Households with pets and mixed hard floor and carpet want the daily sweeping and damp wiping done while they are out. They need a self-driving floor robot that vacuums and mops. It must find its way in unlit rooms, pass under sofas and between chair legs, cross door sills, keep off stairs and return to its dock.

It must accept the range's existing accessories. The brush roller can be exchanged for a plain suction insert, which is part of this job. The mop carrier hangs on two side notches and a 35 mm rear catch.

The maker is an appliance firm with moulding, presswork, machining and electronics assembly. Its suppliers cover castings, extrusions, rubber, springs, fasteners, motors and cells.

| Target or limit | Value |
|---|---|
| Yearly volume | 50,000 |
| Rigid body, width in any direction | 380 mm at most |
| Height on the floor | 105 mm at most |
| Mass, empty | 3.5 kg at most |
| Sill crossed | 15 mm |
| Travel speed | 0.25 m/s at least |
| Fan suction | 4,000 Pa |
| Rated power | 40 W |
| Battery | 14.4 V; 2.5 h at normal suction |
| Free dust room; water | 250 ml; 400 ml at least |
| Touch on furniture that must register | 5 N |
| Push on any flap left open | 10 N |
| Dock | 24 V, 1 A, two sprung contacts 77 mm apart |
| Accessory insert | 182 x 65 mm; roller 44 mm, 5 mm square drive, 12 mm bearing cap, 1,000 rpm at least |
| Mop water | four points, 44 mm apart |
| Safety | IEC 60335-2-2; IEC 62133-2 for the battery |
| Factory cost | 90 US dollars at most |

## Design

**Under the sofa and out of a dead end**

The robot must turn round wherever it can drive in. A square body that turns inside 380 mm is only 380 / 1.414 = 269 mm wide. That leaves 43 mm on either side of the 182 mm insert, and a wheel with its gear case and housing takes 42 mm before any outer wall. A round body can use nearly all the width, so I make it 335 mm, with the axle 6 mm behind its centre.

Unlit rooms rule out a camera as the main sensor. A bought laser scanner needs a clear view all round, so it stands in a turret 15 mm above the deck. That brings the height to 95 mm with 10 mm under the belly.

**Wheels that hold the floor and climb**

Loaded, the robot weighs about 35 N. A front caster carries some 5 N of it and each wheel about 15 N. A 66 mm tyre meeting a 15 mm sill has its axle √(33² − 18²) = 27.7 mm behind the edge, so it needs 15 N x 0.0277 m = 0.42 N m. I set the current limit at 0.5 N m. Friction alone won't hold at that steep contact, so the tread has gaps 2.6 mm wide and 2.2 mm deep that hook on the edge.

A brushed 370 motor gives 4 mN m at 5,000 rpm. Four spur stages make 56:1, which after losses is about 0.17 N m at 89 rpm, or 0.3 m/s. A worm would be smaller, but at half efficiency it leaves only 0.11 N m. Brushless hub motors would save the gears, but the cost aim rules them out. At the limit the last teeth carry 0.5 / 0.010 = 50 N. On a face of 4.2 mm that is about 50 / (4.2 x 1 x 0.4) = 30 MPa. Moist nylon yields at about 45 MPa and acetal higher; the teeth's life is to be tested. The tyre overhangs its bushes, so the inner one takes 15 x 24.5 / 12 = 31 N, or 0.8 MPa on its 5 x 8 mm.

Each gear case swings about its motor's axis, so the motor cable bends close to the pivot. A spring on a 34 mm lug pulls with 15 N at the upper stop, which is 15 x 34 / 59 = 8.6 N at the tyre. That is less than the wheel's load, so the robot stands on fixed stops at a fixed height. Over a dip the wheel follows for 22 mm.

The full tank sits behind the axle. Two steel blocks of 115 g beside the caster add 0.23 x 9.81 x 133 / 125 = 2.4 N there, for an estimated 4.7 N with the tank full. Pulling away at rated torque, 10 N of thrust some 45 mm below the centre of mass takes off about 4 N, so without the blocks the nose would lift. The controller must not go beyond that torque when pulling away. On a 15 mm sill both wheels tip the nose up with 2 x 0.42 = 0.84 N m, against 4.7 x 0.125 = 0.59 N m. It lifts, and each wheel may need 17.5 x 0.0277 = 0.48 N m. The blocks are sawn from 25 mm square bar, which needs no mould or die.

The nose curves up at a radius of 45 mm to a bumper strip 18 mm off the floor. The caster well's rim and the front cliff frames are bevelled from the same height, so a sill taken head-on meets no upright face.

**One path for dirt, one for water**

Two side brushes throw dirt inward. Their bristles reach about 50 mm past the rim and in to 33 mm from the centre line, in line with the mouth's edge. Behind them a 169 mm scraper has wings swept forward, which gather dirt into a 69 mm mouth. A mouth across the full width would spread the same air over more than twice the length.

The roller drive stays in the robot above the insert. Its two stages of 6.6:1 turn the square socket at 1,100 rpm. The side brushes use 40:1 and share the wheel train's pinion and first two gears, so three gear tools serve four gearboxes.

Air goes through the insert's duct, the bin, a mesh and a pleated filter, then the fan and slots in the rear wall. The bought blower's 48 mm impeller at 28,000 rpm has a tip speed of 70 m/s. 1.2 x 70² is 5,900 Pa, so 4,000 Pa is within reach.

Separate dust and water boxes would each need walls, a handle and clearances. I use one bin with a stepped divider. The dust side is about 68 cm² by 5.6 cm, some 350 ml after draft, rails and lid seal, and the filters take 75 ml of it. The tank holds about 450 ml. A wick would drip while the robot is parked, and a water pump would sit in the wet. A small air pump in a dry bay presses the water out instead, through a valve and manifold to four nozzles.

**Power**

2.5 h from one row of four 18650 cells (36 Wh) allows 14 W, and everything except the fan and the roller drive already takes about 13 W. Eight cells give 72 Wh, or 29 W. The pack is 133 mm long and its opening 132 mm, so one end tilts in under the floor. A screwed cover keeps it behind a tool.

All 5 V loads have a different plug series from the 14.4 V ones, since a swapped plug would destroy them. The dock lead has a larger plug, a two-way JST XH, that enters none of the other leads' sockets, since its 24 V in the roller's socket could reach the pack past the charger. The battery's own socket opens into the pack's well, out of that lead's reach. The fan's cable runs round the inside of the rim. The four leads to the upper shell have loops, so the shell can stand beside the chassis while they are plugged in.

**Feeling furniture**

The bumper is a half ring that floats 3 mm back and 1.9 mm sideways on two pegs in rhombic windows. Two springs of 0.30 N/mm, compressed by 4.5 mm, hold it out with 2.7 N. The switches face outward at an angle, so a push from ahead trips both and one from the side the nearer.

Bumper and strip are of different plastics. Over the 326 mm between end screws, 0.3% of unlike shrinkage is 1 mm. Only the middle two holes are round; the others are slots that point midway between them.

**Making and building it**

At 50,000 a year the shells, gears and ducts are injection moulded. That asks for draft, walls of mostly 1.6 to 3 mm and bosses that draw with the tool. The chassis is ABS; the upper shell and bumper are PC-ABS, for knocks. Contacts and the scraper's strip are stamped, the wheel axles and caster stem cold headed, and the gaskets die cut. Motors, scanner, blower, pump, pack and sensors are bought.

Wheel modules, brush drives, roller unit and bin are built aside. All but the bin, which lies in the upper shell, drop into the chassis from above, followed by duct, fan and main board. The upper shell closes with five screws from below, then come bumper, battery and brushes. A wheel module is held by three screws, but bumper, shell, main board and, on its side, the brush with its drive must come off first.

**Check against the brief**

- Width: met, 337 mm over the bumper's belt. Height: met, 95 mm. Mass: met, 3.1 kg.
- Sill: 18 mm passes under the strip. Torque for 15 mm isn't surely enough, so a higher limit and its tooth stress must be worked out; grip and the caster's climb to be tested. A higher sill trips the bumper.
- Speed: met at 14.4 V, 0.3 m/s; to be tested at 12 V. Suction: to be tested.
- Rated power: missed if all runs at its rating. Fan 28, wheels 6, brushes 2 and 5 V loads 4.9 make 40.9 W, and the roller adds at least 7 W. The controller must hold the fan below its top level then.
- Battery: 14.4 V met. 2.5 h needs the fan at about 16 W, or at most 9 W with the roller at its rating; to be tested. At 40 W it lasts 1.8 h.
- Dust and water: met, about 275 and 450 ml.
- Touch: 2.7 N at rest, 4.5 N at full travel, plus the switch levers; to be tested. Missed at the turret and the rear: the wheels push with 10 N at rated torque, so their current doesn't surely show 5 N.
- Push on an open flap: met for the lid, the only hinged cover. 10 N at 92 mm bends its plate at about 10 MPa, a fifth of PC-ABS's yield, and loads each hinge pin with about 50 N.
- Dock, insert and mop points: met at the given sizes; roller 1,100 rpm at 14.4 V. Missed at 12 V: at most 920 rpm at rated torque, so it needs a faster motor.
- Mop carrier: 35 mm catch met; side notches to be tried with it.
- Stairs: missed when backing, as none of the four cliff sensors is at the rear. The front pair gives 29 mm, or 0.1 s, before the caster drops. That and docking are to be tested.
- Safety standards: to be tested.
- Cost: not costed; to be priced before release. Brushed motors, shared gears and sawn weights serve it.

These weak spots must go before release. The model still has them. The turret has no switch, so only the wheels' current shows a hit on it. Its cover must float and trip a switch below 5 N; the travel and the room for it beside the scanner have to be worked out. The rear has neither a switch nor a cliff sensor: it needs both, or the robot may back only over ground just crossed.

Three more stay open. Roller and switch leads have like plugs, as have fan, receiver and keys, and only their lengths keep them apart; they need keyed plugs. The bin's wire handle may start to bend at about 26 N, twice what lifting the bin takes, and needs harder wire. Some inside corners of chassis and bin are sharp and need radii.

design.py (build123d, millimetres) builds the pieces and their assembly, and ends with product, the parts list, where each made piece names the folder of its shop programs. Its other words: bodies: what moves as one, the first standing still; joins: how the copies of a body hold; joints: a tree, each at 0 in the pose drawn; after: joints that move first; holds_by: the pair that keeps a setting, or hand, or load; lifted: off the floor for this move; stops: copies that meet at the end of a range; couples: gears, screws, belts and cables; followers: pushed along until they touch; springs: their two ends; cables: drawn only; order: each copy with the way it comes from, and how far; show: about six seconds of the product at work; comes_out: pulls right out; slack: loose by nature, but captive; bends: pressed aside as the other moves; in_place: wound, tied or threaded where it sits; limbs: a latch, tab or flap that bends as part of its piece; yearly: how many are made in a year; spec: the ratings, loads, sizes and flows of such a product; turn: leaves its place by turning; drives: what moves each axis. Part 1 of 4:

FILE: design.py
"""It lies on its back: z runs from the turret to the wheels, its front is -y, its left -x."""
import functools
import math

from build123d import *


# Body
RADIUS = 167.5
DECK = 15  # the turret stands this high above the deck
UNDER = 85  # underside; the floor lies 10 beyond it when the robot drives
SKIN, WALL, THIN = 2.5, 2, 1.6  # floor and outer wall, inner walls, small mouldings
LID_T, DECK_T = 2.2, 3  # lid and trims, and the shell's deck under them
PLATE = DECK + LID_T
CEILING, FLOOR = PLATE + DECK_T, UNDER - SKIN
SEAM = 72.5  # between chassis and upper shell
LEDGE_R, LEDGE = 161.5, SEAM + WALL  # the chassis' ledge behind the bumper strip
SHOULDER = [(140, -1), (RADIUS + 3, 11.7)]  # the line where the rear wall ends and the bumper begins
BELLY = [(171, 12), (153, 4.8), (150.5, -30, 20), (139, -66, 20), (130.6, -81, 20), (127.7, -95, 14), (115, -107, 14), (103, -111, 20), (82, -126, 60), (54, -141, 60), (22, -147.5)]
RAMP_Y, RAMP_R = -131.5, 45  # the nose curves up to the bumper strip, which clears a sill of 18
SILL_BEVEL, SILL_BEVEL_X = 6, (20, 60)  # the caster well's rim and the front cliff frames lead a sill in at 45 degrees
SIDE_LEAN, DECK_ROUND = 1.5, 12
FRONT_R, FRONT_END = 160.8, 62  # the shell's wall behind the bumper
WELLS = [(-85.5, 100), (85.5, 100), (-154.5, 17), (154.5, 17), (55, -107.5)]
WELL_D, WELL_SEAT = 9, 33
OUTLETS, OUTLET_Y, OUTLET_D = (-66, -22, 22, 66), 55, 5.5
MOP_NOTCH = [(133, 102), (133, 75, 2.5), (140.3, 73, 6), (140.3, 54, 2.5), (170, 47), (170, 102)]
MOP_CATCH_W, MOP_CATCH_Y, MOP_DEPTH, MOP_SLOT = 35, 146, 3, (1.6, 5)
BELLY_BLEND, MOP_BLEND = 1.5, 1.8
RATING_LABEL, RATING_AT = (99, 39), (0, 91)
CAUTION_LABEL, CAUTION_AT = (70, 38.5), (0, -67.5)
SEAL_AT = (-68, -127)
RIBS_Y = (42, 68, 84)  # floor ribs that carry the bin
LIP_ANGLES, GUSSET_ANGLES = (43, 137), (48, 56, 104, 114, 124, 132)  # the rim that locates the shell

# Screws into plastic: pilot and clearance holes, bosses
BIG, SMALL = 2.9, 2.2
PILOT = {BIG: 2.3, SMALL: 1.75, 2: 1.6}
CLEAR = {BIG: 3.2, SMALL: 2.5}
BOSS = {BIG: 6, SMALL: 4.6, 2: 4.2}
EAR_SEAT, EAR_TOP = 77, 75.2  # a module's cupped ear on its chassis boss
LOW_EAR_SEAT, LOW_EAR_TOP = 78.5, 77

# Bumper
BUMPER_RIM, STRIP_T, BUMPER_TRAVEL = 75, 2, 3
BUMPER_END = 5.7  # gap along y to the shoulder
BELT_R, BELT_Y = 169.2, -48
FLANGE_R = 152
STRIP_SCREW_R, STRIP_SCREW_ANGLES = 163, (2.5, 28, 56, 83)
STRIP_SINK_D, STRIP_SLOTS = 4.4, (1.2, 0.8, 0.4)  # the three outer pairs of holes are so much longer than wide, as strip and bumper don't shrink alike
STRIP_EDGE = [(172, 6.7), (158, 0.8, 1), (156, -30, 3), (160.3, -35, 5), (151.1, -70.6, 4), (142, -71.2, 3), (134.6, -82, 20), (132.6, -99, 20), (120, -110.6, 20), (105, -114.8, 20),
              (84, -129.8, 60), (58, -143.2, 3), (56, -154.1, 3), (23.5, -160.2, 3), (19.8, -152.8, 2), (11, -157.6, 20)]
END_NOTCH, END_NOTCH_D = (163, -5.5), 15  # in the ledge, round the last screw's pad
PEG_AT, PEG_D = (94.5, -124.8), 3  # the strip's pegs; the springs centre them in the V of their windows
STRIP_PAD_W, STRIP_PAD_H = 5.2, 5.2  # the pads for the strip's screws; they take the bumper's knocks
WINDOW_W, WINDOW_Z = 78, (33, 58)
SPRING_X, SPRING_Z, SPRING_SEAT, SPRING_FIT = 62, 66, -137, 13.5
RECEIVER_AT, RECEIVER_Z, RECEIVER_PITCH = (0, -143), 51, 14

# Underside fittings
CASTER_AT, CASTER_WELL_D, CASTER_FLOOR = (0, -127), 49.5, 58.5
CASTER_D, CASTER_TRAIL, CASTER_TURN = 45, 8, 16
ROLLER_D, ROLLER_W, ROLLER_Z = 28, 22, 81.5
CASTER_BASE, STEM_BOSS = 65.5, 48
AXLE_THROAT, FINGER_T, FINGER_L = 2.6, 1.3, 6  # a spring finger in each cheek lets the roller out at about 15 N
PAD_AT, PAD_W, PAD_L, PAD_T, TAB_W = (38.5, -122.5), 19.4, 17, 0.4, 8
CLIFFS = [(-146.8, -51, -75.5), (146.8, -51, 75.5), (-38.7, -147.8, -11), (38.7, -147.8, 11)]  # x, y, turn
CLIFF_L, CLIFF_W = 27, 9.2
CLIFF_SEAT, CLIFF_GRIP, CLIFF_H = 3, 5.2, 9.5  # from the window to the flange's back, the barbs and the end
CLIFF_FACES = [UNDER, UNDER, SEAM + CLIFF_GRIP, SEAM + CLIFF_GRIP]
COVER_W, COVER_REAR, COVER_FRONT = 131.6, -47, -101.5
COVER_SCREW, COVER_TONGUE_X = (23, -106), 20
PACK, PACK_Y = (133, 37, 37), -70.2  # 4S2P of 18650 cells with tabs, insulators and sleeve
PACK_WELL, PACK_FLOOR, PACK_PAD_T = (-97, -51), 43.5, 3.5
PACK_END, PACK_TILT = -72.5, 17.5  # the well runs on under the floor, and the pack is tilted in with that end first
WEIGHT, WEIGHT_AT, WEIGHT_Z, WEIGHT_PITCH = (25, 25, 24), (41.5, -127), 70, 13  # steel that keeps 4.7 N on the caster with a full tank

# Wheel modules
TYRE_D, TYRE_W, TYRE_X, RIM_D, BLOCKS = 66, 18, 111.5, 57, 34
GROOVE_W, GROOVE_H = 2.6, 2.2  # the blocks hook on a sill's edge
SLOT = [(100, -33.5), (120.5, -33.5), (120.5, -47.5), (140.3, -47.5), (140.3, 23), (123, 23), (123, 40), (100, 40)]
PIVOT_Y, PIVOT_Z, ARM_X, DROP = -53, 62, 121.5, 22
ARM_R, CASE_SPLIT, CASE_H = 14.2, 11.5, 16.5
STAGES = [(0.5, 12, 44, 14), (0.5, 13, 43, 14), (0.75, 11, 28, 15), (1, 11, 20, 16)]  # module, pinion, wheel, centre distance: 56 to 1
LAYERS = [(1.9, 3.7), (4, 6.3), (6.6, 10), (10.3, 14.5)]  # at 0.5 N m the last two stages bear about 30 MPa at their roots
PINION_Z = (LAYERS[0][0], 5.1)
SHIFT, BACKLASH = 0.3, 0.16  # the pinions' profile shift
GEAR_DISH, PINION_CUP = 0.8, 2  # the posts reach this far into the gears
centres = lambda stages: [sum(stage[3] for stage in stages[:k + 1]) for k in range(len(stages))]
*ARM_PINS, ARM_L = centres(STAGES)
ARM_BOSS_R = 14.9
ARM_SCREWS = [(ARM_L + ARM_BOSS_R, 0), (ARM_L, ARM_BOSS_R), (ARM_L, -ARM_BOSS_R), (7, ARM_BOSS_R), (7, -ARM_BOSS_R)]
LUG_L, LUG_W, LUG_T, LUG_EYE = 34, 7, 3, 2.5  # the spring's lever
LUG_X = ARM_X + CASE_SPLIT - LUG_T / 2
TUB_FLOOR, HOOK_Y, HOOK_W, FORK_AT = 44, 18, 3.6, (137.7, 0)
TUB_EARS = [(131, 31), (92, -73), (121, -75.3)]
DROP_SWITCH_Y, SWITCH_PITCH = -33.45, 6.5  # the lug presses the switch in the last 3 degrees of the drop
LEVER_AT, LEVER_TIP, LEVER_SWING, LEVER_PRESSED, SWITCH_T = (-5.6, 4.8), 7, 16, 13.5, 5.8
MOTOR_D, MOTOR_L, MOTOR_PITCH, MOTOR_SOCKET, MOTOR_TAP = 24.4, 30.8, 17, 8.4, 3.6  # 370 can with two M3 holes
GEAR_PIN_L, PIN_FEET = 14, (0.8, 1.2, 1.6)  # the pins stand in blind holes of case and cover
DROP_SIN, DROP_COS = math.sin(math.radians(DROP)), math.cos(math.radians(DROP))
HOOK_Z, LUG_Y = PIVOT_Z - LUG_L * DROP_COS, PIVOT_Y + LUG_L * DROP_SIN + LUG_EYE / 2

# Side brushes
BRUSH_AT, BRUSH_TURNS = (109, -90.5), {-1: 9, 1: 61.5}
HUB_D, HUB_Z, HUB_H, SLEEVE_R, SWEEP_R = 23.5, 85.6, 6.4, 21.5, 76
TUFT_ANGLES, WIPER_ANGLE, TUFT_ROOT = (0, 120, 240), 300, 12.5
BRUSH_STAGES = [*STAGES[:2], (0.75, 11, 36, 18)]  # 40 to 1
*BRUSH_PINS, BRUSH_L = centres(BRUSH_STAGES)
BRUSH_Z, BRUSH_LIE, BRUSH_R, BRUSH_MOTOR_L = 56, 38, 16.6, 18
BRUSH_EARS, BRUSH_EAR_H = [(21, 18.3), (21, -18.3)], 12.8
BRUSH_SCREWS = [(-ARM_R - 2.3, 0), (BRUSH_L + BRUSH_R + 2.3, 0)]  # they close the case before it goes in

# The bumper's switches stand on the brush cases and face outward as these lie, so that a push from ahead trips both and one from the side the nearer
BUMP_SWITCH, BUMP_BOSS_H, PUSHER_GAP, LEVER_REST = (35, 0), 4.8, 8, 5
BUMP_Z = BRUSH_Z - BUMP_BOSS_H - SWITCH_T / 2
BUMPER_YAW = 0.3  # what its pegs allow either way at half its travel

# Cleaning bay and suction port
BAY_W, BAY_FRONT, BAY_REAR = 182, -41, 24
MOUTH_W, MOUTH_REAR, MOUTH_FRONT, THROAT_W = 69, -11.8, -35, 58
SCRAPER_KNEE, SCRAPER_END, SCRAPER_Y, SCRAPER_SWEEP, SCRAPER_TIP = 33, 84.5, -10.3, 25.5, 94.5
KEEPER_W, KEEPER_T, KEEPER_SCREW_X = 7.5, 0.6, (-72.5, -40, 0, 40, 72.5)
LATCH_X, DISH_W, DISH_Y, LATCH_TRAVEL = 60, 18.6, (-18.8, 0.5), 2.5
LATCH_SCREW_Y, LATCH_SEAT, LATCH_NOSE, LATCH_Z, LATCH_RAMP, TONGUE_X = 5.5, -19, -10, 79.3, 2.5, 45
TUNNEL_X, TUNNEL_Y, TUNNEL_Z, TUNNEL_R = 76.5, -12, 74, 23.4  # the place of a roller of 44, which presses 1 into the floor
IDLER_D, IDLER_L = 12, 6  # the seat of the bearing cap at the roller's far end, which the roller's guard closes
INLET_W, INLET_Z, THROAT_Y = 58, (54, 70), 15.7
PORT_END = [(0.8, 55), (6.3, 61), (9.9, 70), (10.8, FLOOR)]  # the port's duct ends against the throat, on the arc in which it swings out
BAY_EARS = [(-78, -47.5), (78, -47.5), (-42, 31), (42, 31)]
ROLLER_STAGES = [(0.6, 12, 68, 24), (0.7, 18, 21, 13.65)]  # 6.6 to 1
ROLLER_PIN, ROLLER_L = centres(ROLLER_STAGES)
ROLLER_BOX_X, ROLLER_BOX_H, ROLLER_PIN_Z = -79, 10.6, (0.1, 12.1)
ROLLER_COVER_T, ROLLER_BOX_FLAT, SOCKET_BUSH, ROLLER_PINION_Z = 1.3, 9.7, -5.4, (6, 10)
RING_R, RING_WIRE, RING_Z = 5, 0.8, SOCKET_BUSH - 0.55  # DIN 7993 A10 snap ring on the socket
ROLLER_BOX_EARS, ROLLER_BOX_SCREWS = [(41, 19.4), (41, -19.4)], [(2, 16.5), (2, -16.5)]

# Bin, tank and air path
BIN_X, BIN_FRONT, BIN_REAR, LOBE_Y, LOBE_R, BIN_TOP, BIN_BOTTOM, BIN_DRAFT = 95.2, 17.3, 90.8, 46.5, 147, 19.2, 76.8, 0.6
DIVIDER, DIVIDER_T = [(35, 10), (35, 40), (-34, 40), (-34, 100)], 2.6  # 350 ml for dust and filters on its left, 450 ml of water up to the filler on its right
BEAD_W, BEAD_H = 0.6, 0.3  # energy directors; tank top and manifold are drawn standing on them, before the weld melts them down
BAIL_AT, BAIL_W, BAIL_L, BAIL_D, BAIL_BEND, BAIL_END = (30, 56), 62, 25, 2.5, 4, 16
BAIL_EYE, BAIL_SINK, BAIL_SCREW_X, KEEPER_BAR = 3.2, 4.7, 10, (53, 7)
DUST_TAB, DUST_TAB_AT = (18, 20), (-120, LOBE_Y)
FLAP, FLAP_Z, FLAP_HINGE, FLAP_OPEN = (63, 24), 60, 52.5, 60  # glued above its hinge line
PUMP_AT, PUMP_BAY, PUMP_Z, PUMP_CAP_SCREW, CONTACTS_AT = (85.8, 31.8), (14.2, 24.2), (37.5, 71.5), (74, 33.3), (85.8, 33.3)
SLEEVE_D, SLEEVE_L, STANDPIPE_TOP = 4, 5, 26.5
FILTER_X, FILTER_W, FILTER_Z, FILTER_T, MESH_T, FILTER_GAP, PLEATS = -73, 72, (24, BIN_BOTTOM - THIN), 14, 3, 3, 18  # 260 cm2 of medium
OUTLET_X, OUTLET_W, OUTLET_Z = -56, 30, (36.5, 70)
SEAL_W, INLET_SEAL, OUTLET_SEAL = 2.5, 3, 2  # soft foam under a slip film, 15 kPa when squeezed by a quarter: the full bin lifts out with 13 N
VALVE_AT, FILL_AT, FILL_D, MANIFOLD_W, MANIFOLD_TOP, NOZZLE_D = (44, OUTLET_Y), (112, 66), 12, 12, 78.6, 1.2
FAN_AT, FAN_Z, FAN_H, FAN_TURN, FAN_INLET_D, NOSE_W, NOSE_L, NOSE_OFF = (12, 125.5), 45, 19.6, 45, 26, 22, 30, 20
FAN_EARS, FAN_SEAT = [(-23, 124), (32, 155), (53, 112)], 62
DUCT_ROOF, DUCT_TOP, DUCT_RIM, DUCT_FACE, DUCT_EARS = 66, 33.5, FLOOR - 1, BIN_REAR + 0.85, [(-51, 133.7), (37, 121)]
VENT_X, VENT_W, VENTS_Z = 66, 35, range(37, 66, 4)

# Deck
LID_Y, TRIM_R = (14, 96), 148.5
HINGE_Y, HINGE_Z, HINGE_X, LID_OPEN, HEEL = 102, 18.9, 55, 96, 10  # the heel behind the hinge swings into a trough, whose wall stops it
HINGE_PIN, KNUCKLE_L, KNUCKLE_R = (3, 20), 12, HINGE_Z - DECK
TRIM_SCREWS, TRIM_BOSS_END = [(-61, 109), (61, 109), (-40, 134), (40, 134)], 21.7
DECK_RIBS = [(-140, 140, 6.5, 8), (-60, 120, -92, -90.5), (-96, -94.5, -22, 18), (94.5, 96, -115, 18), (-44, -42.5, -143, -92), (42.5, 44, -143, -92), (-1, 0.5, 106, 150), (-60, -58.5, 106, 138), (58.5, 60, 106, 138)]
MAGNET_AT, MAGNET_D = (118, 28), 12
FINGER_AT, FINGER, FINGER_FLOOR = (52, 4.75), (30, 19.5), 23
LASER_AT, LASER_Z, HEAD_D, BELT_Z, LASER_MOTOR_X, LASER_SINK = (0, -32), 24.5, 60, 22.6, 50, 0.9
LASER_FEET = [(x, y) for x in (-30, 30) for y in (-30, 30)]
TURRET_D, POST_R, POST_ANGLES = 80, 36.5, (90, 210, 330)
BUTTON_X, BUTTON_Y, BUTTON_D, BUTTON_TRAVEL = 13, -112, 16, 0.3
KEY_BOARD, KEY_BOARD_Z, KEY_SCREW_X, BOARD_T = (62, 24), 24.8, 27, 1.6
KEY_H = 4.3
BUTTON_END = KEY_BOARD_Z - KEY_H - 1.1
MAIN_Z = 35  # the main board's back; its parts face the deck
MAIN_OUTLINE = [(72, -72), (72, -112), (54, -136)]
MAIN_SCREWS, POST_HOLE = [(-55, -78), (55, -78), (-18, -127), (18, -127)], 14
SIDE_SOCKETS = {"wheel": (65.3, -88.5, 0), "drop": (65.3, -100, 0), "side cliff": (65.3, -108, 0), "brush": (57.6, -120, -37), "bumper": (38.5, -129.3, -90), "front cliff": (29, -129.3, -90)}  # x, y, the mouth's way
REAR_SOCKETS = {"roller": -45, "computer": -34.5, "keys": -20, "laser": 30, "laser motor": 39, "pump": 47, "fan": 64.5}
SOCKETS = {**{f"right {name}": at for name, at in SIDE_SOCKETS.items()}, **{f"left {name}": (-x, y, 180 - way) for name, (x, y, way) in SIDE_SOCKETS.items()},
           **{name: (x, -78.7, 90) for name, x in REAR_SOCKETS.items()}, "receiver": (0, -129.3, -90), "dock": (9.5, -129.3, -90), "battery": (21, -93, 0)}
SOCKET_MOUTH = 6.3  # from the pins of a JST PH side-entry socket
COMPUTER, COMPUTER_AT, COMPUTER_TURN, COMPUTER_Z = (75, 40), (-100, -67), -78, 24
SPEAKER_AT, SPEAKER_D = (-66, -50), 28

SIDES = (-1, 1)
CUT = Mode.SUBTRACT
ACROSS = Plane.YZ  # sketches in y and z, drawn out along x
AHEAD = Plane.XZ  # sketches in x and z, drawn out along -y


# Sketches and features
def pair(point):
    return [(-point[0], *point[1:]), point]


def both(half):
    """The whole of a symmetric outline from its right half."""
    return [*half, *((-p[0], *p[1:]) for p in reversed(half))]


def polar(r, angle, about=(0, 0)):
    return about[0] + r * math.cos(math.radians(angle)), about[1] + r * math.sin(math.radians(angle))


def lean(run, angle=1):
    return run * math.tan(math.radians(angle))


def disc(d, *at):
    with BuildSketch() as s:
        with Locations(*(at or [(0, 0)])):
            Circle(d / 2)
    return s.sketch


def rect(w, h, r=0, *at, turn=0):
    with BuildSketch() as s:
        with Locations(*(at or [(0, 0)])):
            RectangleRounded(w, h, r, turn) if r else Rectangle(w, h, turn)
    return s.sketch


def span(x0, x1, y0, y1, r=0):
    return rect(abs(x1 - x0), abs(y1 - y0), r, ((x0 + x1) / 2, (y0 + y1) / 2))


def slot(length, width, *at, turn=0):
    with BuildSketch() as s:
        with Locations(*(at or [(0, 0)])):
            SlotOverall(length, width, turn)
    return s.sketch


def outline(points, r=0):
    """A polygon; a third number at a corner is its radius."""
    area = sum(a[0] * b[1] - b[0] * a[1] for a, b in zip(points, [*points[1:], points[0]]))
    with BuildSketch() as s:
        Polygon(*[p[:2] for p in points[::1 if area > 0 else -1]], align=None)
        for p in points:
            if radius := p[2] if len(p) > 2 else r:
                fillet(s.vertices().sort_by_distance((*p[:2], 0))[0], radius)
    return s.sketch


def hull(r0, r1, length):
    """Two circles on the x axis and their tangents."""
    angle = math.degrees(math.acos((r0 - r1) / length))
    with BuildSketch() as s:
        with BuildLine():
            a = ThreePointArc(polar(r0, angle), (-r0, 0), polar(r0, -angle))
            b = ThreePointArc(polar(r1, -angle, (length, 0)), (length + r1, 0), polar(r1, angle, (length, 0)))
            Line(a @ 1, b @ 0)
            Line(b @ 1, a @ 0)
        make_face()
    return s.sketch


def grown(sketch, by, kind=Kind.INTERSECTION):
    with BuildSketch() as s:
        add(sketch)
        offset(amount=by, kind=kind)
    return s.sketch


PRESSURE = math.radians(20)
involute = lambda a: math.tan(a) - a


@functools.cache
def teeth(module, count, shift, gap_ahead=False):
    """An involute spur gear of 20 degrees with fully rounded roots. A tooth points along +x, or a gap along -x."""
    pitch, step = module * count / 2, 360 / count
    base, tip, root = pitch * math.cos(PRESSURE), pitch + module * (0.95 + shift), pitch - module * (1.25 - shift)
    half = lambda r: math.degrees((math.pi / 2 + 2 * shift * math.tan(PRESSURE) - BACKLASH / 2) / count + involute(PRESSURE) - involute(math.acos(min(base / r, 1))))
    foot = max(base, root + module / 3)
    with BuildSketch() as s:
        with BuildLine():
            for middle in (k * step + gap_ahead * (180 + step / 2) for k in range(count)):
                rise, fall = [ThreePointArc(*[polar(r, middle + way * half(r)) for r in (foot, (foot + tip) / 2, tip)]) for way in SIDES]
                Line(rise @ 1, fall @ 1)
                ThreePointArc(fall @ 0, polar(root, middle + step / 2), polar(foot, middle + step - half(foot)))
        make_face()
    return s.sketch


def wheel_teeth(stage):
    """A stage's wheel, with the shift that its pinion leaves at their centre distance."""
    module, pinion, wheel, centre = stage
    working = math.acos(module * (pinion + wheel) / 2 * math.cos(PRESSURE) / centre)
    return teeth(module, wheel, (pinion + wheel) * (involute(working) - involute(PRESSURE)) / (2 * math.tan(PRESSURE)) - SHIFT, True)


def prism(sketch, z0, z1, draft=1, on=Plane.XY):
    """The sketch at z0, drawn out to z1 and narrowing by its draft on the way."""
    solids = []
    for face in sketch.faces():
        solid = Solid.extrude(Pos(0, 0, z0) * face, (0, 0, z1 - z0))
        if draft:
            walls = [f for f in solid.faces() if abs(f.normal_at().Z) < 0.5]
            solid = solid.draft(walls, Plane((0, 0, z0), z_dir=(0, 0, z1 - z0)), draft)
        solids.append(on.location * solid)
    return solids


def pad(sketch, z0, z1, draft=1, on=Plane.XY):
    add(prism(sketch, z0, z1, draft, on))


def pocket(sketch, z0, z1, draft=1, on=Plane.XY):
    add(prism(sketch, z0, z1, draft, on), mode=CUT)


def holes(d, at, z0, z1, on=Plane.XY):
    pocket(disc(d, *at), z0, z1, 0, on)


def cores(d, at, z0, z1, on=Plane.XY):
    """Deep holes, which narrow from z0 so that their pins draw."""
    pocket(disc(d, *at), z0, z1, 0.6, on)


def countersinks(at, face, head, clear, way=-1):
    pocket(disc(head, *at), face, face + way * (head - clear + 0.2) / 2, 45)


def bosses(screw, at, top, root, floor, on=Plane.XY):
    """Screw bosses from their root to their top, cored to the floor."""
    pad(disc(BOSS[screw], *at), top, root, -0.6, on)
    cores(PILOT[screw], at, top, floor, on)


def ears(screw, at, ways, seat, top, rim=FLOOR):
    """Cups that fit over the chassis' bosses, each on a tab that runs its way to the module's rim."""
    for point, way in zip(at, ways):
        pad(slot(BOSS[screw] + 8, BOSS[screw] + 4, polar(2, way, point), turn=way), rim, rim - WALL)
    pad(disc(BOSS[screw] + 4, *at), rim, top)
    pocket(disc(BOSS[screw] + 0.7, *at), rim, seat)
    holes(CLEAR[screw], at, seat, top)


def spring_seats(x, y, width, reach):
    """A wall behind each of two springs' ends, with a cheek on either side that reaches along it."""
    back = -math.copysign(WALL, reach)
    return rect(width + 2.8, abs(reach - back), 0, *pair((x, y + (reach + back) / 2))) - rect(width, abs(reach), 0, *pair((x, y + reach / 2)))


def turned(points, arc=360):
    """A section in r and z, revolved about z."""
    with BuildPart() as p:
        revolve(Plane.XZ * outline(points), Axis.Z, arc)
    return p.part


def steps(*levels):
    """A turned section from (diameter, from, to) steps."""
    return turned([(0, levels[0][1]), *((d / 2, z) for d, *ends in levels for z in ends), (0, levels[-1][2])])


def hexagon(flats):
    with BuildSketch() as s:
        RegularPolygon(flats / 2, 6, major_radius=False)
    return s.sketch


def behind(by=0):
    """All that lies behind the shoulder line, moved back by so much."""
    return outline([(x, y + by) for x, y in both([*SHOULDER, (SHOULDER[1][0], 200)])])


def before(by=0):
    return outline([(x, y + by) for x, y in both([*SHOULDER, (SHOULDER[1][0], -200)])])


def brush_place(side):
    """The side brush gearbox: origin on its motor's face, x toward the brush."""
    turn = 90 - side * (90 - BRUSH_LIE)
    return Location((*polar(-BRUSH_L, turn, (side * BRUSH_AT[0], BRUSH_AT[1])), BRUSH_Z), (0, 0, turn))


def brush_shaft(side, k):
    """Shaft k of a side brush's train, turned as far as the brush has taken it."""
    turn = BRUSH_TURNS[side] - brush_place(side).orientation.Z
    for _, pinion, wheel, _ in BRUSH_STAGES[k:]:
        turn *= -wheel / pinion
    return brush_place(side) * Location(([0, *BRUSH_PINS][k], 0, 0), (0, 0, turn))


def arm_place(side):
    """The wheel's gear case: origin on the pivot, x toward the axle, z outboard."""
    return Plane((side * ARM_X, PIVOT_Y, PIVOT_Z), (0, DROP_COS, DROP_SIN), (side, 0, 0)).location


def spot(place, x=0, y=0, z=0):
    return tuple(round(v, 3) for v in (place * Pos(x, y, z)).position)


ROLLER_PLACE = Plane((ROLLER_BOX_X, TUNNEL_Y, TUNNEL_Z - ROLLER_L), (0, 0, 1), (-1, 0, 0)).location
COMPUTER_PLACE = Location((*COMPUTER_AT, COMPUTER_Z), (0, 0, COMPUTER_TURN))
COMPUTER_HOLES = [(x * (COMPUTER[0] / 2 - 3.5), y * (COMPUTER[1] / 2 - 3.5)) for x in SIDES for y in SIDES]
STRIP_SCREWS = [p for a in STRIP_SCREW_ANGLES for p in pair(polar(STRIP_SCREW_R, -a))]
TURRET_POSTS = [polar(POST_R, a) for a in POST_ANGLES]
on_laser = lambda points: [(x + LASER_AT[0], y + LASER_AT[1]) for x, y in points]
switch_holes = lambda x, y: [(x + s * SWITCH_PITCH / 2, y) for s in SIDES]
swept = lambda x: SCRAPER_Y - lean(max(abs(x) - SCRAPER_KNEE, 0), SCRAPER_SWEEP)
KEEPER_SCREWS = [(x, swept(x) + (3.2 if x else KEEPER_W / 2)) for x in KEEPER_SCREW_X]
WEIGHT_HOLES = [(0, s * WEIGHT_PITCH / 2) for s in SIDES]
WEIGHT_SCREWS = [(x, y + v) for x, y in pair(WEIGHT_AT) for _, v in WEIGHT_HOLES]


# Chassis
def cliff_sketch(more, r, places=CLIFFS):
    return Sketch() + [rect(CLIFF_L + more, CLIFF_W + more, r, (x, y), turn=turn) for x, y, turn in places]


def cliff_pockets():
    """Each sensor lies on a collar, behind which its barbs catch."""
    cuts = prism(cliff_sketch(0.2, 2, CLIFFS[:2]), UNDER - CLIFF_GRIP, SEAM, -0.5)
    for place, face in zip(CLIFFS, CLIFF_FACES):
        cuts += prism(cliff_sketch(0.2, 2, [place]), face - CLIFF_SEAT, UNDER, -0.5) + prism(cliff_sketch(-1.5, 1.2, [place]), face - CLIFF_SEAT, face - CLIFF_GRIP, 0)
    return cuts


def ramp(t=0):
    """What lies beyond the nose's curve, or with t beyond its inner face."""
    return prism(span(-RADIUS, RAMP_Y, LEDGE, UNDER + 1) - disc(2 * (RAMP_R - t), (RAMP_Y, UNDER - RAMP_R)), -RADIUS, RADIUS, 0, ACROSS)[0]


def sill_bevels():
    """What the caster well's rim and the front cliff frames lose, so that no upright face stands nearer the floor than the bumper strip."""
    fronts, z = [frame.bounding_box().min.Y for frame in (disc(CASTER_WELL_D + 5, CASTER_AT), cliff_sketch(3, 3, CLIFFS[2:]))], BUMPER_RIM + STRIP_T
    return [prism(outline([(y - 1, z - 1), (y + SILL_BEVEL, z + SILL_BEVEL), (y - 1, z + SILL_BEVEL)]), -x, x, 0, ACROSS)[0] for y, x in zip(fronts, SILL_BEVEL_X)]


def cover_outline():
    return outline(both([(COVER_W / 2, COVER_REAR, 5), (COVER_W / 2, COVER_FRONT, 5), (43, COVER_FRONT, 25), (17, -114.5)]))


def tongue_windows():
    """Where the battery cover's tongues hook under the floor."""
    return [s for x, _ in pair((COVER_TONGUE_X, 0)) for s in prism(span(x - 6.5, x + 6.5, PACK_WELL[1] + WALL - 0.3, COVER_REAR + 4), FLOOR - 3, FLOOR, 0)]


def pack_end_room():
    """The end of the battery's well that lies under the floor; it opens toward the deck"""
    return prism(span(PACK_END, 3 - COVER_W / 2, PACK_WELL[0] + 0.4, PACK_WELL[1] - 0.4, 1.5), FLOOR, PACK_FLOOR - WALL, -0.5)


def bay_curb():
    """It carries the skirt of the bin's well on down to the floor"""
    return grown(bin_outline(), 1.8) - bin_outline()


def manifold_outline(more=0):
    return slot(OUTLETS[-1] - OUTLETS[0] + MANIFOLD_W + more, MANIFOLD_W + more, (0, OUTLET_Y))


def chassis_bosses():
    """Screw, places, top, root and the floor of the pilot hole."""
    outer, inner = [[spot(brush_place(s), x, way * s * y)[:2] for s in SIDES] for x, y in BRUSH_EARS[:1] for way in SIDES]
    return [(BIG, [q for e in TUB_EARS for q in pair(e)] + DUCT_EARS, EAR_SEAT, FLOOR, UNDER - 1.2),
            (BIG, pair(COVER_SCREW), FLOOR - 9, FLOOR - 1, UNDER - WALL),
            (BIG, MAIN_SCREWS[:2], MAIN_Z, PACK_FLOOR - WALL, PACK_FLOOR - 1.2),
            (BIG, MAIN_SCREWS[2:], MAIN_Z, CASTER_FLOOR - WALL, MAIN_Z + 14),
            (SMALL, BAY_EARS, LOW_EAR_SEAT, FLOOR, UNDER - 1),
            (SMALL, inner, BRUSH_Z + BRUSH_EAR_H, FLOOR, FLOOR - 3),
            (SMALL, outer, BRUSH_Z + BRUSH_EAR_H, SEAM, LEDGE),
            (SMALL, pair((RECEIVER_PITCH / 2, RECEIVER_AT[1])), RECEIVER_Z, CASTER_FLOOR - WALL, CASTER_FLOOR - 1.5),
            (SMALL, FAN_EARS[1:], FAN_SEAT, FLOOR, FAN_SEAT + 13),
            (BIG, WEIGHT_SCREWS, WEIGHT_Z, FLOOR, FLOOR - 0.5)]


def make_chassis():
    belly = outline(both([(171, 180), *BELLY])) & disc(2 * RADIUS)
    frames = cliff_sketch(3, 3) + disc(CASTER_WELL_D + 5, CASTER_AT)
    notches = outline(MOP_NOTCH) + outline([(-p[0], *p[1:]) for p in MOP_NOTCH])
    catch, outlets = MOP_CATCH_W / 2, [(x, OUTLET_Y) for x in OUTLETS]
    rebate, (well_front, well_rear) = UNDER - WALL, PACK_WELL
    with BuildPart() as p:
        # Pan, with the ledge and the raised frames at its front
        pad(belly, SEAM, UNDER, 3)
        fillet(p.faces().sort_by(Axis.Z)[-1].edges().filter_by(lambda e: e.center().Y < SHOULDER[1][1]), BELLY_BLEND)
        add(turned([(RADIUS - 4, UNDER + 1), (RADIUS - 4, UNDER), (RADIUS - lean(UNDER - SEAM, 3), UNDER, 3), (RADIUS, SEAM), (RADIUS + 2, SEAM), (RADIUS + 2, UNDER + 1)]), mode=CUT)
        ledge = (disc(2 * LEDGE_R) & before(3)) - [*float_rooms(), disc(END_NOTCH_D, *pair(END_NOTCH))]
        add(prism(ledge, SEAM, LEDGE, 0) + prism(frames, SEAM, UNDER))
        add(prism(grown(belly, -WALL - 0.3), SEAM, FLOOR, 3)[0] - ramp(SKIN), mode=CUT)
        # Wells and backings, on the inside
        add([*prism(cliff_sketch(2.7, 2.9), FLOOR, SEAM, 0.5),
             *prism((grown(notches, WALL) + span(-catch - WALL, catch + WALL, MOP_CATCH_Y - WALL, 170)) & disc(2 * RADIUS - 3), FLOOR, FLOOR - MOP_DEPTH + 0.5, 0),
             *prism(grown(cover_outline(), WALL), FLOOR, rebate - WALL)])
        add([*prism(span(PACK_END - 2.3, COVER_W / 2 + 2.3, well_front - WALL, well_rear + WALL, 4), FLOOR, PACK_FLOOR - WALL, 0.5),
             *prism(disc(CASTER_WELL_D + 2 * WALL, CASTER_AT), FLOOR, CASTER_FLOOR - WALL), *prism(disc(8.4, CASTER_AT), CASTER_FLOOR - WALL, STEM_BOSS),
             *prism(disc(WELL_D + 3.4, *WELLS), FLOOR, WELL_SEAT - WALL, 0.7)])
        add(ramp(), mode=CUT)
        add(sill_bevels(), mode=CUT)
        # Notches for the mop carrier, the cover's rebate and the wells' rooms
        scoop = outline(both([(catch, UNDER + 4), (catch, UNDER - 1), (8, UNDER - MOP_DEPTH, 20)]))
        dents = [s.fillet(MOP_BLEND, s.faces().sort_by(Axis.Z)[0].edges()) for s in prism(notches, UNDER, UNDER - MOP_DEPTH, 10)]
        add([*dents, *prism(grown(cover_outline(), 0.25), UNDER, rebate, 0),
             *prism(span(-COVER_W / 2 - 0.25, COVER_W / 2 + 0.25, well_front, well_rear, 2), rebate, PACK_FLOOR, 0.5),
             *prism(disc(CASTER_WELL_D, CASTER_AT), UNDER, CASTER_FLOOR), *prism(disc(WELL_D, *WELLS), UNDER, WELL_SEAT, 0.7)], mode=CUT)
        # Bosses, ribs, seats and the saddles that close the wheel arms' bearings
        saddles = [s - prism(disc(2 * ARM_R - 0.1, (PIVOT_Y, PIVOT_Z)), -150, 150, 0, ACROSS)[0] for s in prism(rect(1.8, 20, 0, *pair((119.3, PIVOT_Y))), FLOOR, 71, 0.5)]
        add([*(s for screw, at, top, root, _ in chassis_bosses() for s in prism(disc(BOSS[screw], *at), top, root, -0.6)),
             *saddles, *prism(rect(1.8, 5.8, 0, *pair((140.1, PIVOT_Y))), FLOOR, PIVOT_Z + 3.2, 0.5),
             *prism(rect(1.4, 8.3, 0, *[(x, well_front + 3.9) for x in (-45, 0, 45)]), PACK_FLOOR, PACK_FLOOR + 20, 0.5),
             *prism(spring_seats(SPRING_X, SPRING_SEAT, 6.5, -3), LEDGE - 0.5, SPRING_Z - 4.5, 0.5), *prism(rect(7, 3.5, 0, *pair((SPRING_X, SPRING_SEAT - 1.25))), SEAM, SPRING_Z + 3.2, 0),
             *prism(rect(150, 1.4, 0, *[(0, y) for y in RIBS_Y]), FLOOR, BIN_BOTTOM, 0.5),
             *prism(bay_curb() - span(-BAY_W / 2 - 2.3, BAY_W / 2 + 2.3, 0, BAY_REAR + 3) - rect(OUTLET_W + 14, 10, 0, (OUTLET_X, BIN_REAR)), FLOOR, SEAM + 0.2, 0.6),
             *prism(rect(8, 14, 1, CONTACTS_AT) - rect(5.1, 11.1, 0, CONTACTS_AT), FLOOR, FLOOR - 3, 0), *prism(manifold_outline(2.8) - manifold_outline(0.3), FLOOR, FLOOR - 1.5, 0)])
        inside = RADIUS - SKIN - 0.3
        add([Rot(0, 0, LIP_ANGLES[0]) * turned([(inside - 1.6, FLOOR), (inside + 1.2, FLOOR), (inside + 1.2, SEAM + 0.3), (inside, SEAM + 0.3), (inside - 0.2, SEAM - 3), (inside - 1.4, SEAM - 3)], LIP_ANGLES[1] - LIP_ANGLES[0]),
             *(Rot(0, 0, a) * prism(span(inside - 14, inside - 1, -0.7, 0.7), FLOOR, SEAM, 0.5)[0] for a in GUSSET_ANGLES)])
        # Openings
        pocket(scoop, -MOP_CATCH_Y, -170, 0, AHEAD)
        add([*prism(outline(SLOT, 1.5) + outline([(-x, y) for x, y in SLOT], 1.5) + bay_outline(0.2) + disc(14, *pair(BRUSH_AT)), UNDER, FLOOR, 0),
             *cliff_pockets(), *prism(rect(*MOP_SLOT, 0, *pair((catch - MOP_SLOT[0] / 2, MOP_CATCH_Y + MOP_SLOT[1] / 2))), UNDER, FLOOR - MOP_DEPTH, 0.6),
             *prism(disc(OUTLET_D, *outlets), UNDER, FLOOR, 0), *prism(slot(13, 9.5, SEAL_AT, turn=-45), UNDER, UNDER - 0.3, 0),
             *prism(rect(PAD_W + 4.2, PAD_L + 3, 3, *pair(PAD_AT)) - rect(PAD_W - 1, PAD_L - 0.6, 1.2, *pair(PAD_AT)), UNDER, UNDER - 0.8, 0),
             *prism(rect(1.2, TAB_W + 0.3, 0, *[(x + s * (PAD_W / 2 + 0.6), y) for x, y in pair(PAD_AT) for s in SIDES]), UNDER, FLOOR, 0),
             *prism(rect(3.6, 7, 0, *pair((136.8, -61))), SEAM, PIVOT_Z + ARM_R + 1, 0.5),
             *pack_end_room(), *tongue_windows(), *prism(rect(13, 5, 0, *pair((COVER_TONGUE_X, COVER_REAR - 2.5))), FLOOR - 3, rebate, 0),
             *prism(rect(17, 7, 1, SOCKETS["battery"][:2]), PACK_FLOOR, PACK_FLOOR - WALL, 0)], mode=CUT)
        # Screw holes and the caster's bearing
        add([*(s for screw, at, top, _, floor in chassis_bosses() for s in prism(disc(PILOT[screw], *at), top, floor, 0.6)),
             *prism(disc(CLEAR[BIG], *WELLS), WELL_SEAT, WELL_SEAT - WALL, 0), *prism(disc(4.1, CASTER_AT), STEM_BOSS, CASTER_FLOOR, -0.6)], mode=CUT)
    return p.part


def make_battery_cover():
    with BuildPart() as p:
        pad(cover_outline() - disc(CASTER_WELL_D + 0.2, CASTER_AT), UNDER - WALL, UNDER, 0)
        for x, _ in pair((COVER_TONGUE_X, 0)):
            pad(span(x - 6, x + 6, COVER_REAR - 2.4, COVER_REAR - 0.2), UNDER - WALL, FLOOR - 1.6, 0)
            pad(span(x - 6, x + 6, COVER_REAR - 0.2, COVER_REAR + 2), FLOOR, FLOOR - 1.6, 0)
        pad(rect(THIN, 24, 0, (PACK_END + PACK[0] + 1.4, PACK_Y)), UNDER - WALL, UNDER - WALL - 9)  # keeps the pack at its end of the well
        holes(CLEAR[BIG], pair(COVER_SCREW), UNDER, UNDER - WALL)
        countersinks(pair(COVER_SCREW), UNDER, 6, CLEAR[BIG])
    return p.part


def make_charging_pad(folded=True):
    """Its tabs pass through the floor and are folded over behind it."""
    t, x, reach = PAD_T, PAD_W / 2, 3
    low, fold = -SKIN, math.pi * 0.75 * t
    end = [(x + 2 * t, low - t, 2 * t), (x - reach, low - t), (x - reach, low), (x + t, low, t)] if folded else [(x + 2 * t, low + t - fold - reach), (x + t, low + t - fold - reach)]
    tab = [(x - 1, t), (x + 2 * t, t, 2 * t), *end, (x + t, 0, t), (x - 1, 0)]
    with BuildPart() as p:
        extrude(rect(PAD_W, PAD_L, 1.5), t)
        for s in SIDES:
            extrude(AHEAD * outline([(s * q[0], *q[1:]) for q in tab]), TAB_W / 2, both=True)
    return p.part


def make_rating_label():
    with BuildPart() as p:
        extrude(rect(*RATING_LABEL, 3), 0.2)
    return p.part


def make_caution_label():
    with BuildPart() as p:
        extrude(rect(*CAUTION_LABEL, 2.5), 0.2)
    return p.part


def make_battery_pad():
    with BuildPart() as p:
        extrude(rect(100, 24, 2), PACK_PAD_T)
    return p.part


def make_nose_weight():
    with BuildPart() as p:
        extrude(rect(*WEIGHT[:2]), WEIGHT[2])
        holes(CLEAR[BIG], WEIGHT_HOLES, 0, WEIGHT[2])
    return p.part


# Upper shell
@functools.cache
def bin_outline():
    corner = lambda y: math.sqrt(LOBE_R ** 2 - y ** 2)
    return outline(both([(BIN_X, BIN_FRONT), (BIN_X, LOBE_Y), (corner(LOBE_Y), LOBE_Y), (corner(BIN_REAR), BIN_REAR)]), 4.5)


def lid_outline():
    with BuildSketch() as s:
        add(span(-160, 160, *LID_Y) & disc(2 * TRIM_R - 0.8))
        fillet(s.vertices(), 3)
        add(span(-HINGE_X, HINGE_X, LID_Y[1] - 1, HINGE_Y + HEEL))
        add(rect(22, 8, 2, *pair((FINGER_AT[0], LID_Y[0]))))  # tongues over the finger wells
    return s.sketch


def shell_notches():
    """Ways through the shell's walls, all open toward the chassis."""
    below = SEAM + 1
    cuts = prism(before(-0.5) - disc(2 * FRONT_R - 12), below, FRONT_END, 0)
    cuts += prism(span(-WINDOW_W / 2 - 5.5, WINDOW_W / 2 + 5.5, -163, -150), below, WINDOW_Z[0] - 3.5)
    cuts += prism(rect(12, 14, 0, *pair((SPRING_X, SPRING_SEAT - 10))), below, SPRING_Z - 7)
    cuts += prism(rect(14, 24, 0, *pair((pusher_at(1)[0], pusher_at(1)[1] - 15))), below, BUMP_Z - 3)
    cuts += prism(span(-34.2, 34.2, BIN_FRONT - 5, BIN_FRONT + 2), below, INLET_Z[0] - 4)
    cuts += prism(rect(OUTLET_W + 14, 7, 0, (OUTLET_X, BIN_REAR + 1)), below, DUCT_TOP - 0.5, 0.5)
    return cuts


def pin_grooves():
    """The hinge pins lie wholly in the shell, whose grooves take the open lid's load; the rear trim only covers them."""
    d, reach = HINGE_PIN[0] + 0.2, HINGE_X + HINGE_PIN[1] / 2 + 0.3
    pocket(disc(d, (HINGE_Y, HINGE_Z)) + span(HINGE_Y - d / 2, HINGE_Y + d / 2, PLATE, HINGE_Z), -reach, reach, 0, ACROSS)


def vents(y0=135, y1=175):
    return prism(slot(VENT_W, 2.4, *[(VENT_X, z) for z in VENTS_Z]), -y0, -y1, 0, AHEAD)


def deck_openings(top, bottom):
    holes(BUTTON_D + 0.4, pair((BUTTON_X, BUTTON_Y)), top, bottom)
    holes(2.5, [(0, BUTTON_Y - 1)], top, bottom)  # over the light
    holes(2, [SPEAKER_AT, *(polar(4.2 * ring, a, SPEAKER_AT) for ring in (1, 2) for a in range(0, 360, 60 // ring))], top, bottom)

def make_upper_shell():
    top_r, front_r = RADIUS - lean(SEAM - DECK, SIDE_LEAN), FRONT_R - lean(FRONT_END - DECK, 0.5)
    rear = lambda t, deck: turned([(0, deck), (TRIM_R + 0.3 + t, deck), (TRIM_R + 0.3 + t, DECK + t), (top_r - t, DECK + t, DECK_ROUND - t), (RADIUS - t, SEAM), (0, SEAM)])
    front = lambda t, deck: turned([(0, deck), (front_r - t, deck, 9.8 - t), (FRONT_R - t, SEAM), (0, SEAM)])
    root, swing = CEILING - 0.1, math.hypot(HEEL, KNUCKLE_R) + 0.4
    stop = HINGE_Y + HINGE_Z - PLATE - lean(HEEL, LID_OPEN - 90 + 0.6)
    with BuildPart() as p:
        # Deck, rear wall and the wall behind the bumper
        add([front(0, PLATE), rear(0, PLATE + 0.5) & prism(behind(), SEAM, DECK, 0.5)[0]])
        add([front(WALL - 0.2, CEILING), rear(SKIN, CEILING + 0.5) & prism(behind(SKIN), SEAM, DECK, 0.5)[0]], mode=CUT)
        # Ribs, the lid's hinge and the bin's well
        pad(Sketch() + [span(*rib) for rib in DECK_RIBS], root, CEILING + 3, 0)
        pad(span(-HINGE_X - 2.2, HINGE_X + 2.2, HINGE_Y - KNUCKLE_R - 2.1, HINGE_Y), root, HINGE_Z + KNUCKLE_R + 2.1)
        pad(span(-HINGE_X - 2.2, HINGE_X + 2.2, HINGE_Y - 2.2, HINGE_Y + swing + 2), root, HINGE_Z + swing + 1.8)
        pad(rect(2 * HINGE_X + HINGE_PIN[1] + 4.6, 7.2, 0, (0, HINGE_Y)), root, HINGE_Z + 3.4, 0)
        pad(disc(8.4, *TRIM_SCREWS), root, TRIM_BOSS_END + THIN)
        pad(rect(FINGER[0] + 3, FINGER[1] + 3, 6, *pair(FINGER_AT)), root, FINGER_FLOOR + 1.8, 12)
        pad(rect(DUST_TAB[0] + 5, DUST_TAB[1] + 5, 4, DUST_TAB_AT), root, CEILING + 1.2, 0)
        pad(grown(bin_outline(), 3.5), root, SEAM, BIN_DRAFT)
        bosses(BIG, WELLS, WELL_SEAT - WALL, PLATE + 0.2, CEILING + 1)
        pocket(rect(2 * HINGE_X + 0.6, 2 * KNUCKLE_R + 0.8, 0, (0, HINGE_Y)), PLATE, HINGE_Z + KNUCKLE_R + 0.3, 0.5)
        pocket(span(-HINGE_X - 0.3, HINGE_X + 0.3, stop, HINGE_Y + swing), PLATE, HINGE_Z + swing, 0.5)
        pin_grooves()
        pocket(disc(BOSS[SMALL] + 0.3, *TRIM_SCREWS), PLATE, TRIM_BOSS_END, 0.6)
        holes(CLEAR[SMALL], TRIM_SCREWS, TRIM_BOSS_END, TRIM_BOSS_END + THIN)
        pocket(rect(*FINGER, 4.5, *pair(FINGER_AT)), PLATE, FINGER_FLOOR, 12)
        pocket(rect(DUST_TAB[0] + 1.6, DUST_TAB[1] + 1.6, 3.5, DUST_TAB_AT), PLATE, BIN_TOP + 0.4, 0)
        pocket(grown(bin_outline(), 0.8), PLATE, SEAM, BIN_DRAFT)
        holes(MAGNET_D + 0.1, pair(MAGNET_AT), PLATE, PLATE + 1)
        # Bosses for laser, boards and speaker
        bosses(BIG, on_laser(LASER_FEET), LASER_Z, root, PLATE + 0.8)
        bosses(SMALL, pair((KEY_SCREW_X, BUTTON_Y)), KEY_BOARD_Z, root, PLATE + 1.8)
        bosses(SMALL, [spot(COMPUTER_PLACE, *q)[:2] for q in COMPUTER_HOLES], COMPUTER_Z, root, PLATE + 1.3)
        pad(disc(SPEAKER_D + 3, SPEAKER_AT) - disc(SPEAKER_D + 0.2, SPEAKER_AT), root, CEILING + 2.8, 0)
        deck_openings(PLATE, CEILING)
        # The turret stands on a collar
        pad(disc(TURRET_D + 2, LASER_AT), PLATE, DECK, 0)
        pocket(disc(TURRET_D - 2, LASER_AT), CEILING, DECK + DECK_T, 0)
        holes(HEAD_D + 4, [LASER_AT], DECK, DECK + DECK_T)
        holes(CLEAR[SMALL], on_laser(TURRET_POSTS), DECK, DECK + DECK_T)
        add([*shell_notches(), *vents()], mode=CUT)
    return p.part


def make_front_trim():
    with BuildPart() as p:
        pad(disc(2 * TRIM_R) & span(-160, 160, -160, LID_Y[0] - 0.3), PLATE, DECK, 0)
        pocket(rect(FINGER[0] + 1.6, FINGER[1] + 11.6, 5.3, *pair((FINGER_AT[0], FINGER_AT[1] + 5))), DECK, PLATE, 20)  # for a finger under the lid
        holes(TURRET_D + 2.3, [LASER_AT], DECK, PLATE)
        deck_openings(DECK, PLATE)
    return p.part


def make_rear_trim():
    with BuildPart() as p:
        pad(disc(2 * TRIM_R) & span(-160, 160, LID_Y[1] + 1.5, 160), PLATE, DECK, 0)
        pocket(span(-HINGE_X - 0.3, HINGE_X + 0.3, LID_Y[1], HINGE_Y + HEEL + 1), PLATE, DECK, 0)
        bosses(SMALL, TRIM_SCREWS, TRIM_BOSS_END, PLATE, PLATE - 0.7)  # they are its dowels too
    return p.part


def make_lid():
    knuckle = (disc(2 * KNUCKLE_R, (HINGE_Y, HINGE_Z)) & span(0, 200, HINGE_Z, 30)) + span(HINGE_Y - KNUCKLE_R, HINGE_Y + KNUCKLE_R, PLATE, HINGE_Z)
    with BuildPart() as p:
        pad(lid_outline(), PLATE, DECK, 0)
        holes(MAGNET_D + 0.1, pair(MAGNET_AT), PLATE, PLATE - 1)
        for side in SIDES:
            add(prism(knuckle, 0, side * HINGE_X, 0, ACROSS)[0] & prism(rect(KNUCKLE_L, 20, 0, (side * (HINGE_X - KNUCKLE_L / 2), HINGE_Y)), PLATE, PLATE + 10, 0.6)[0])
            holes(HINGE_PIN[0], [(HINGE_Y, HINGE_Z)], side * HINGE_X, side * (HINGE_X - HINGE_PIN[1] / 2), ACROSS)
    return p.part


def make_turret_cover():
    r = TURRET_D / 2
    with BuildPart() as p:
        add(turned([(0, 0), (r - 0.2, 0, 3), (r, 5), (r - THIN, 5), (r - THIN - 0.1, WALL, 1.2), (0, WALL)]))
        pad(disc(5.4, *TURRET_POSTS), DECK, 1, -1)
        cores(PILOT[SMALL], TURRET_POSTS, DECK, WALL + 1)
    return p.part


def make_button():
    top, flange = DECK - 0.2, CEILING
    with BuildPart() as p:
        add(turned([(0, top), (BUTTON_D / 2 - 0.1, top, 0.6), (BUTTON_D / 2, flange), (BUTTON_D / 2 + 1.2, flange), (BUTTON_D / 2 + 1.2, flange + 1), (BUTTON_D / 2 - 1.3, flange + 1),
                    (BUTTON_D / 2 - 1.45, top + THIN), (1.6, top + THIN), (1.5, BUTTON_END), (0, BUTTON_END)]))
    return p.part


def make_key_pad():
    """Foam under the button, which takes up the tolerances without tripping the key."""
    with BuildPart() as p:
        extrude(disc(4), 1.5)
    return p.part


# Bumper
def pad_sketch(x, y):
    """A screw pad inside the bumper's rim, which runs forward into the wall."""
    return span(x - STRIP_PAD_W / 2, x + STRIP_PAD_W / 2, y + STRIP_PAD_W / 2, y - 45, PEG_D / 2)


def float_rooms():
    """What pads and pegs sweep in the ledge as the bumper floats: in a rhombus, 3 back and 1.9 to either side, with its sides square to the switches"""
    side = lambda travel: lean(travel / 2, 90 - BRUSH_LIE)
    flat, back, more = (STRIP_PAD_W - PEG_D) / 2, BUMPER_TRAVEL, BUMPER_TRAVEL + 0.4
    notch = outline(both([(flat, flat + back), (flat + side(back), flat + back / 2), (flat + side(back), -45)]))
    window = outline([(0, 0), (side(more), more / 2), (0, more), (-side(more), more / 2)])
    return [Pos(*at) * grown(room, PEG_D / 2, Kind.ARC) for room, places in ((notch, STRIP_SCREWS), (window, pair(PEG_AT))) for at in places]


def pusher_at(side):
    """Where the bumper bears on a switch's lever."""
    return spot(brush_place(side), BUMP_SWITCH[0] + LEVER_TIP, -side * PUSHER_GAP)[:2]


def bumper_ring(outer, inner):
    """A plain ring of the bumper's wall, between two offsets from its outer face."""
    r = lambda z, by: (RADIUS - lean(BUMPER_RIM - z, SIDE_LEAN) + by, z)
    return turned([r(DECK + DECK_ROUND, inner), r(DECK + DECK_ROUND, outer), r(BUMPER_RIM, outer), r(BUMPER_RIM, inner)])


def window_sketch(more=0):
    return span(-WINDOW_W / 2 - more, WINDOW_W / 2 + more, WINDOW_Z[0] - more, WINDOW_Z[1] + more, 5 + more)


def bumper_section(t, beyond=0):
    """The wall's section from its flange to its rim, so far inside the outer face."""
    return [(FLANGE_R, DECK + t * 0.9), (RADIUS - lean(BUMPER_RIM - DECK, SIDE_LEAN) - t, DECK + t * 0.9, DECK_ROUND - t), (RADIUS - t + lean(beyond, SIDE_LEAN), BUMPER_RIM + beyond)]


def make_bumper():
    wall = turned([*bumper_section(0), *reversed(bumper_section(WALL))])
    belt = turned([(RADIUS - 1, BUMPER_RIM), (BELT_R, BUMPER_RIM), (BELT_R - 0.1, BUMPER_RIM - 5, 2), (RADIUS - 1, BUMPER_RIM - 9)])
    within = bumper_ring(-1, -30)
    with BuildPart() as p:
        add([wall, belt & prism(span(-180, 180, -180, BELT_Y), BUMPER_RIM, DECK)[0]])
        add(prism(before(-BUMPER_END), BUMPER_RIM, DECK, 0.6), mode=Mode.INTERSECT)
        pocket(outline(both(bumper_section(WALL + 0.15, 2)[1:])), 9, -8, -1, AHEAD)  # both ends open out, so that the slide draws
        add([s & within for x, y in STRIP_SCREWS for s in prism(pad_sketch(x, y), BUMPER_RIM, BUMPER_RIM - STRIP_PAD_H, 0)])
        # Switch pushers and spring seats
        for side in SIDES:
            x, y = pusher_at(side)
            switch_room = brush_place(side) * prism(rect(2 * BRUSH_L + 40, 2 * PUSHER_GAP), 0, -20, 0)[0]
            add((prism(rect(7, 2.2, 0, (x, BUMP_Z)), -y - 4, RADIUS, -1, AHEAD)[0] & within) - switch_room)
        add([s & within for s in prism(rect(THIN, 8, 0, *pair((SPRING_X, SPRING_Z))), SPRING_FIT - SPRING_SEAT, RADIUS, -1, AHEAD)])
        pad(rect(THIN, 4.4, 0, *pair((SPRING_X, SPRING_Z))), SPRING_FIT - SPRING_SEAT, SPRING_FIT - SPRING_SEAT - 5, 1, AHEAD)
        pocket(window_sketch(), 150, 175, 0, AHEAD)
        holes(PILOT[SMALL], STRIP_SCREWS, BUMPER_RIM, BUMPER_RIM - STRIP_PAD_H)
    return p.part


def make_bumper_window():
    with BuildPart() as p:
        add(bumper_ring(0, -WALL) & prism(window_sketch(-0.15), 150, 175, 0, AHEAD)[0])
        add(bumper_ring(-WALL, -WALL - 1.2) & prism(window_sketch(2), 150, 175, 0, AHEAD)[0])
    return p.part


def strip_holes(d):
    """The middle pair is round and locates the strip; the others are slots that point at the middle between these two."""
    outer, middle = STRIP_SCREWS[:-2], STRIP_SCREWS[-2:]
    return disc(d, *middle) + [slot(d + STRIP_SLOTS[k // 2], d, (x, y), turn=math.degrees(math.atan2(y - middle[0][1], x))) for k, (x, y) in enumerate(outer)]


def make_bumper_strip():
    top = BUMPER_RIM + STRIP_T
    with BuildPart() as p:
        pad(disc(2 * RADIUS), BUMPER_RIM, top, 12)
        add(prism(disc(2 * BELT_R - 2), BUMPER_RIM, top, 0)[0] & prism(span(-180, 180, -180, BELT_Y), BUMPER_RIM, top, 0)[0])
        pocket(outline(both([(172, 180), *STRIP_EDGE])), BUMPER_RIM, top, 0)
        pad(disc(PEG_D, *pair(PEG_AT)), BUMPER_RIM + 0.5, SEAM + 0.2, 0)
        pocket(strip_holes(CLEAR[SMALL]), BUMPER_RIM, top, 0)
        pocket(strip_holes(STRIP_SINK_D), top, top - (STRIP_SINK_D - SMALL) / 2, 45)
    return p.part


# Caster
def make_caster_body():
    r, crown, pocket_x = CASTER_D / 2, UNDER + 2.5, ROLLER_W / 2 + 0.6
    dome = lambda t: turned([(0, CASTER_BASE), (r - t, CASTER_BASE), (r - t - 0.4, crown - t, 14 - t), (0, crown - t)])
    rear = ROLLER_D / 2 + 1 - CASTER_TRAIL
    with BuildPart() as p:
        add(dome(0))
        add(dome(THIN), mode=CUT)
        fork = span(-pocket_x - 1.8, pocket_x + 1.8, -r, rear + 1.8, 3)
        add([s & dome(0.5) for s in prism(fork, CASTER_BASE, crown, -0.5) + prism(span(-15.6, 15.6, -CASTER_TRAIL - 3, 5.2 - CASTER_TRAIL, 1), ROLLER_Z - FINGER_L - 1.2, crown, -1)])
        pad(fork & disc(CASTER_D), CASTER_BASE, CASTER_BASE - WALL, 0)
        pad(disc(8.4), CASTER_BASE - WALL, CASTER_FLOOR + 0.2)
        pad(rect(2 * pocket_x + 3, 1.5) + rect(1.5, 28, 0, *pair((2.9, -6))), CASTER_BASE - WALL, CASTER_FLOOR + 0.8, 0.6)  # ribs, which take a sill's knock
        pocket(span(-pocket_x, pocket_x, -r - 5, rear, 2), CASTER_BASE, crown, -0.5)
        # The axle clips in behind the lips of two fingers, which slits set free
        holes(3, [(-CASTER_TRAIL, ROLLER_Z)], -14.2, 14.2, ACROSS)
        pocket(outline(both([(AXLE_THROAT / 2, ROLLER_Z), (AXLE_THROAT / 2, ROLLER_Z + 1.2), (1.9, crown + 1)])).moved(Pos(-CASTER_TRAIL, 0)), -14.2, 14.2, 0, ACROSS)
        near, root = 1.5 - CASTER_TRAIL, ROLLER_Z - FINGER_L
        pocket(span(-14.4, 14.4, near - 1, near + FINGER_T + 1) - span(-13.4, 13.4, near, near + FINGER_T) - span(-13.4, 13.4, near - 1, near), root, crown, -0.5)
        pocket(span(-14.4, 14.4, near - 1, near - 0.1), root, ROLLER_Z - 0.6, -0.5)
        holes(3.95, [(0, 0)], CASTER_BASE, CASTER_FLOOR)
    return p.part


def make_caster_roller():
    r, half = ROLLER_D / 2, ROLLER_W / 2
    with BuildPart() as p:
        with BuildSketch(Plane.XZ) as section:
            with BuildLine():
                tread = ThreePointArc((r - 1.8, -half), (r, 0), (r - 1.8, half))
                Polyline(tread @ 1, (r - 3.3, half), (r - 3.5, 1), (3.3, 1), (3.1, half), (1.7, half), (1.58, 0), (1.7, -half), (3.1, -half), (3.3, -1), (r - 3.5, -1), (r - 3.3, -half), tread @ 0)
            make_face()
        revolve(axis=Axis.Z)
    return p.part


STEM_GROOVE = (STEM_BOSS - 0.85, STEM_BOSS - 0.2)  # DIN 6799 3.2
STEM_ENDS = (STEM_BOSS - 2.5, CASTER_BASE + 1.4)


def make_caster_stem():
    with BuildPart() as p:
        add(steps((4, STEM_ENDS[0], STEM_GROOVE[0]), (3.2, *STEM_GROOVE), (4, STEM_GROOVE[1], CASTER_BASE), (7, CASTER_BASE, STEM_ENDS[1])))
        chamfer(p.edges().sort_by(Axis.Z)[0], 0.3)
    return p.part
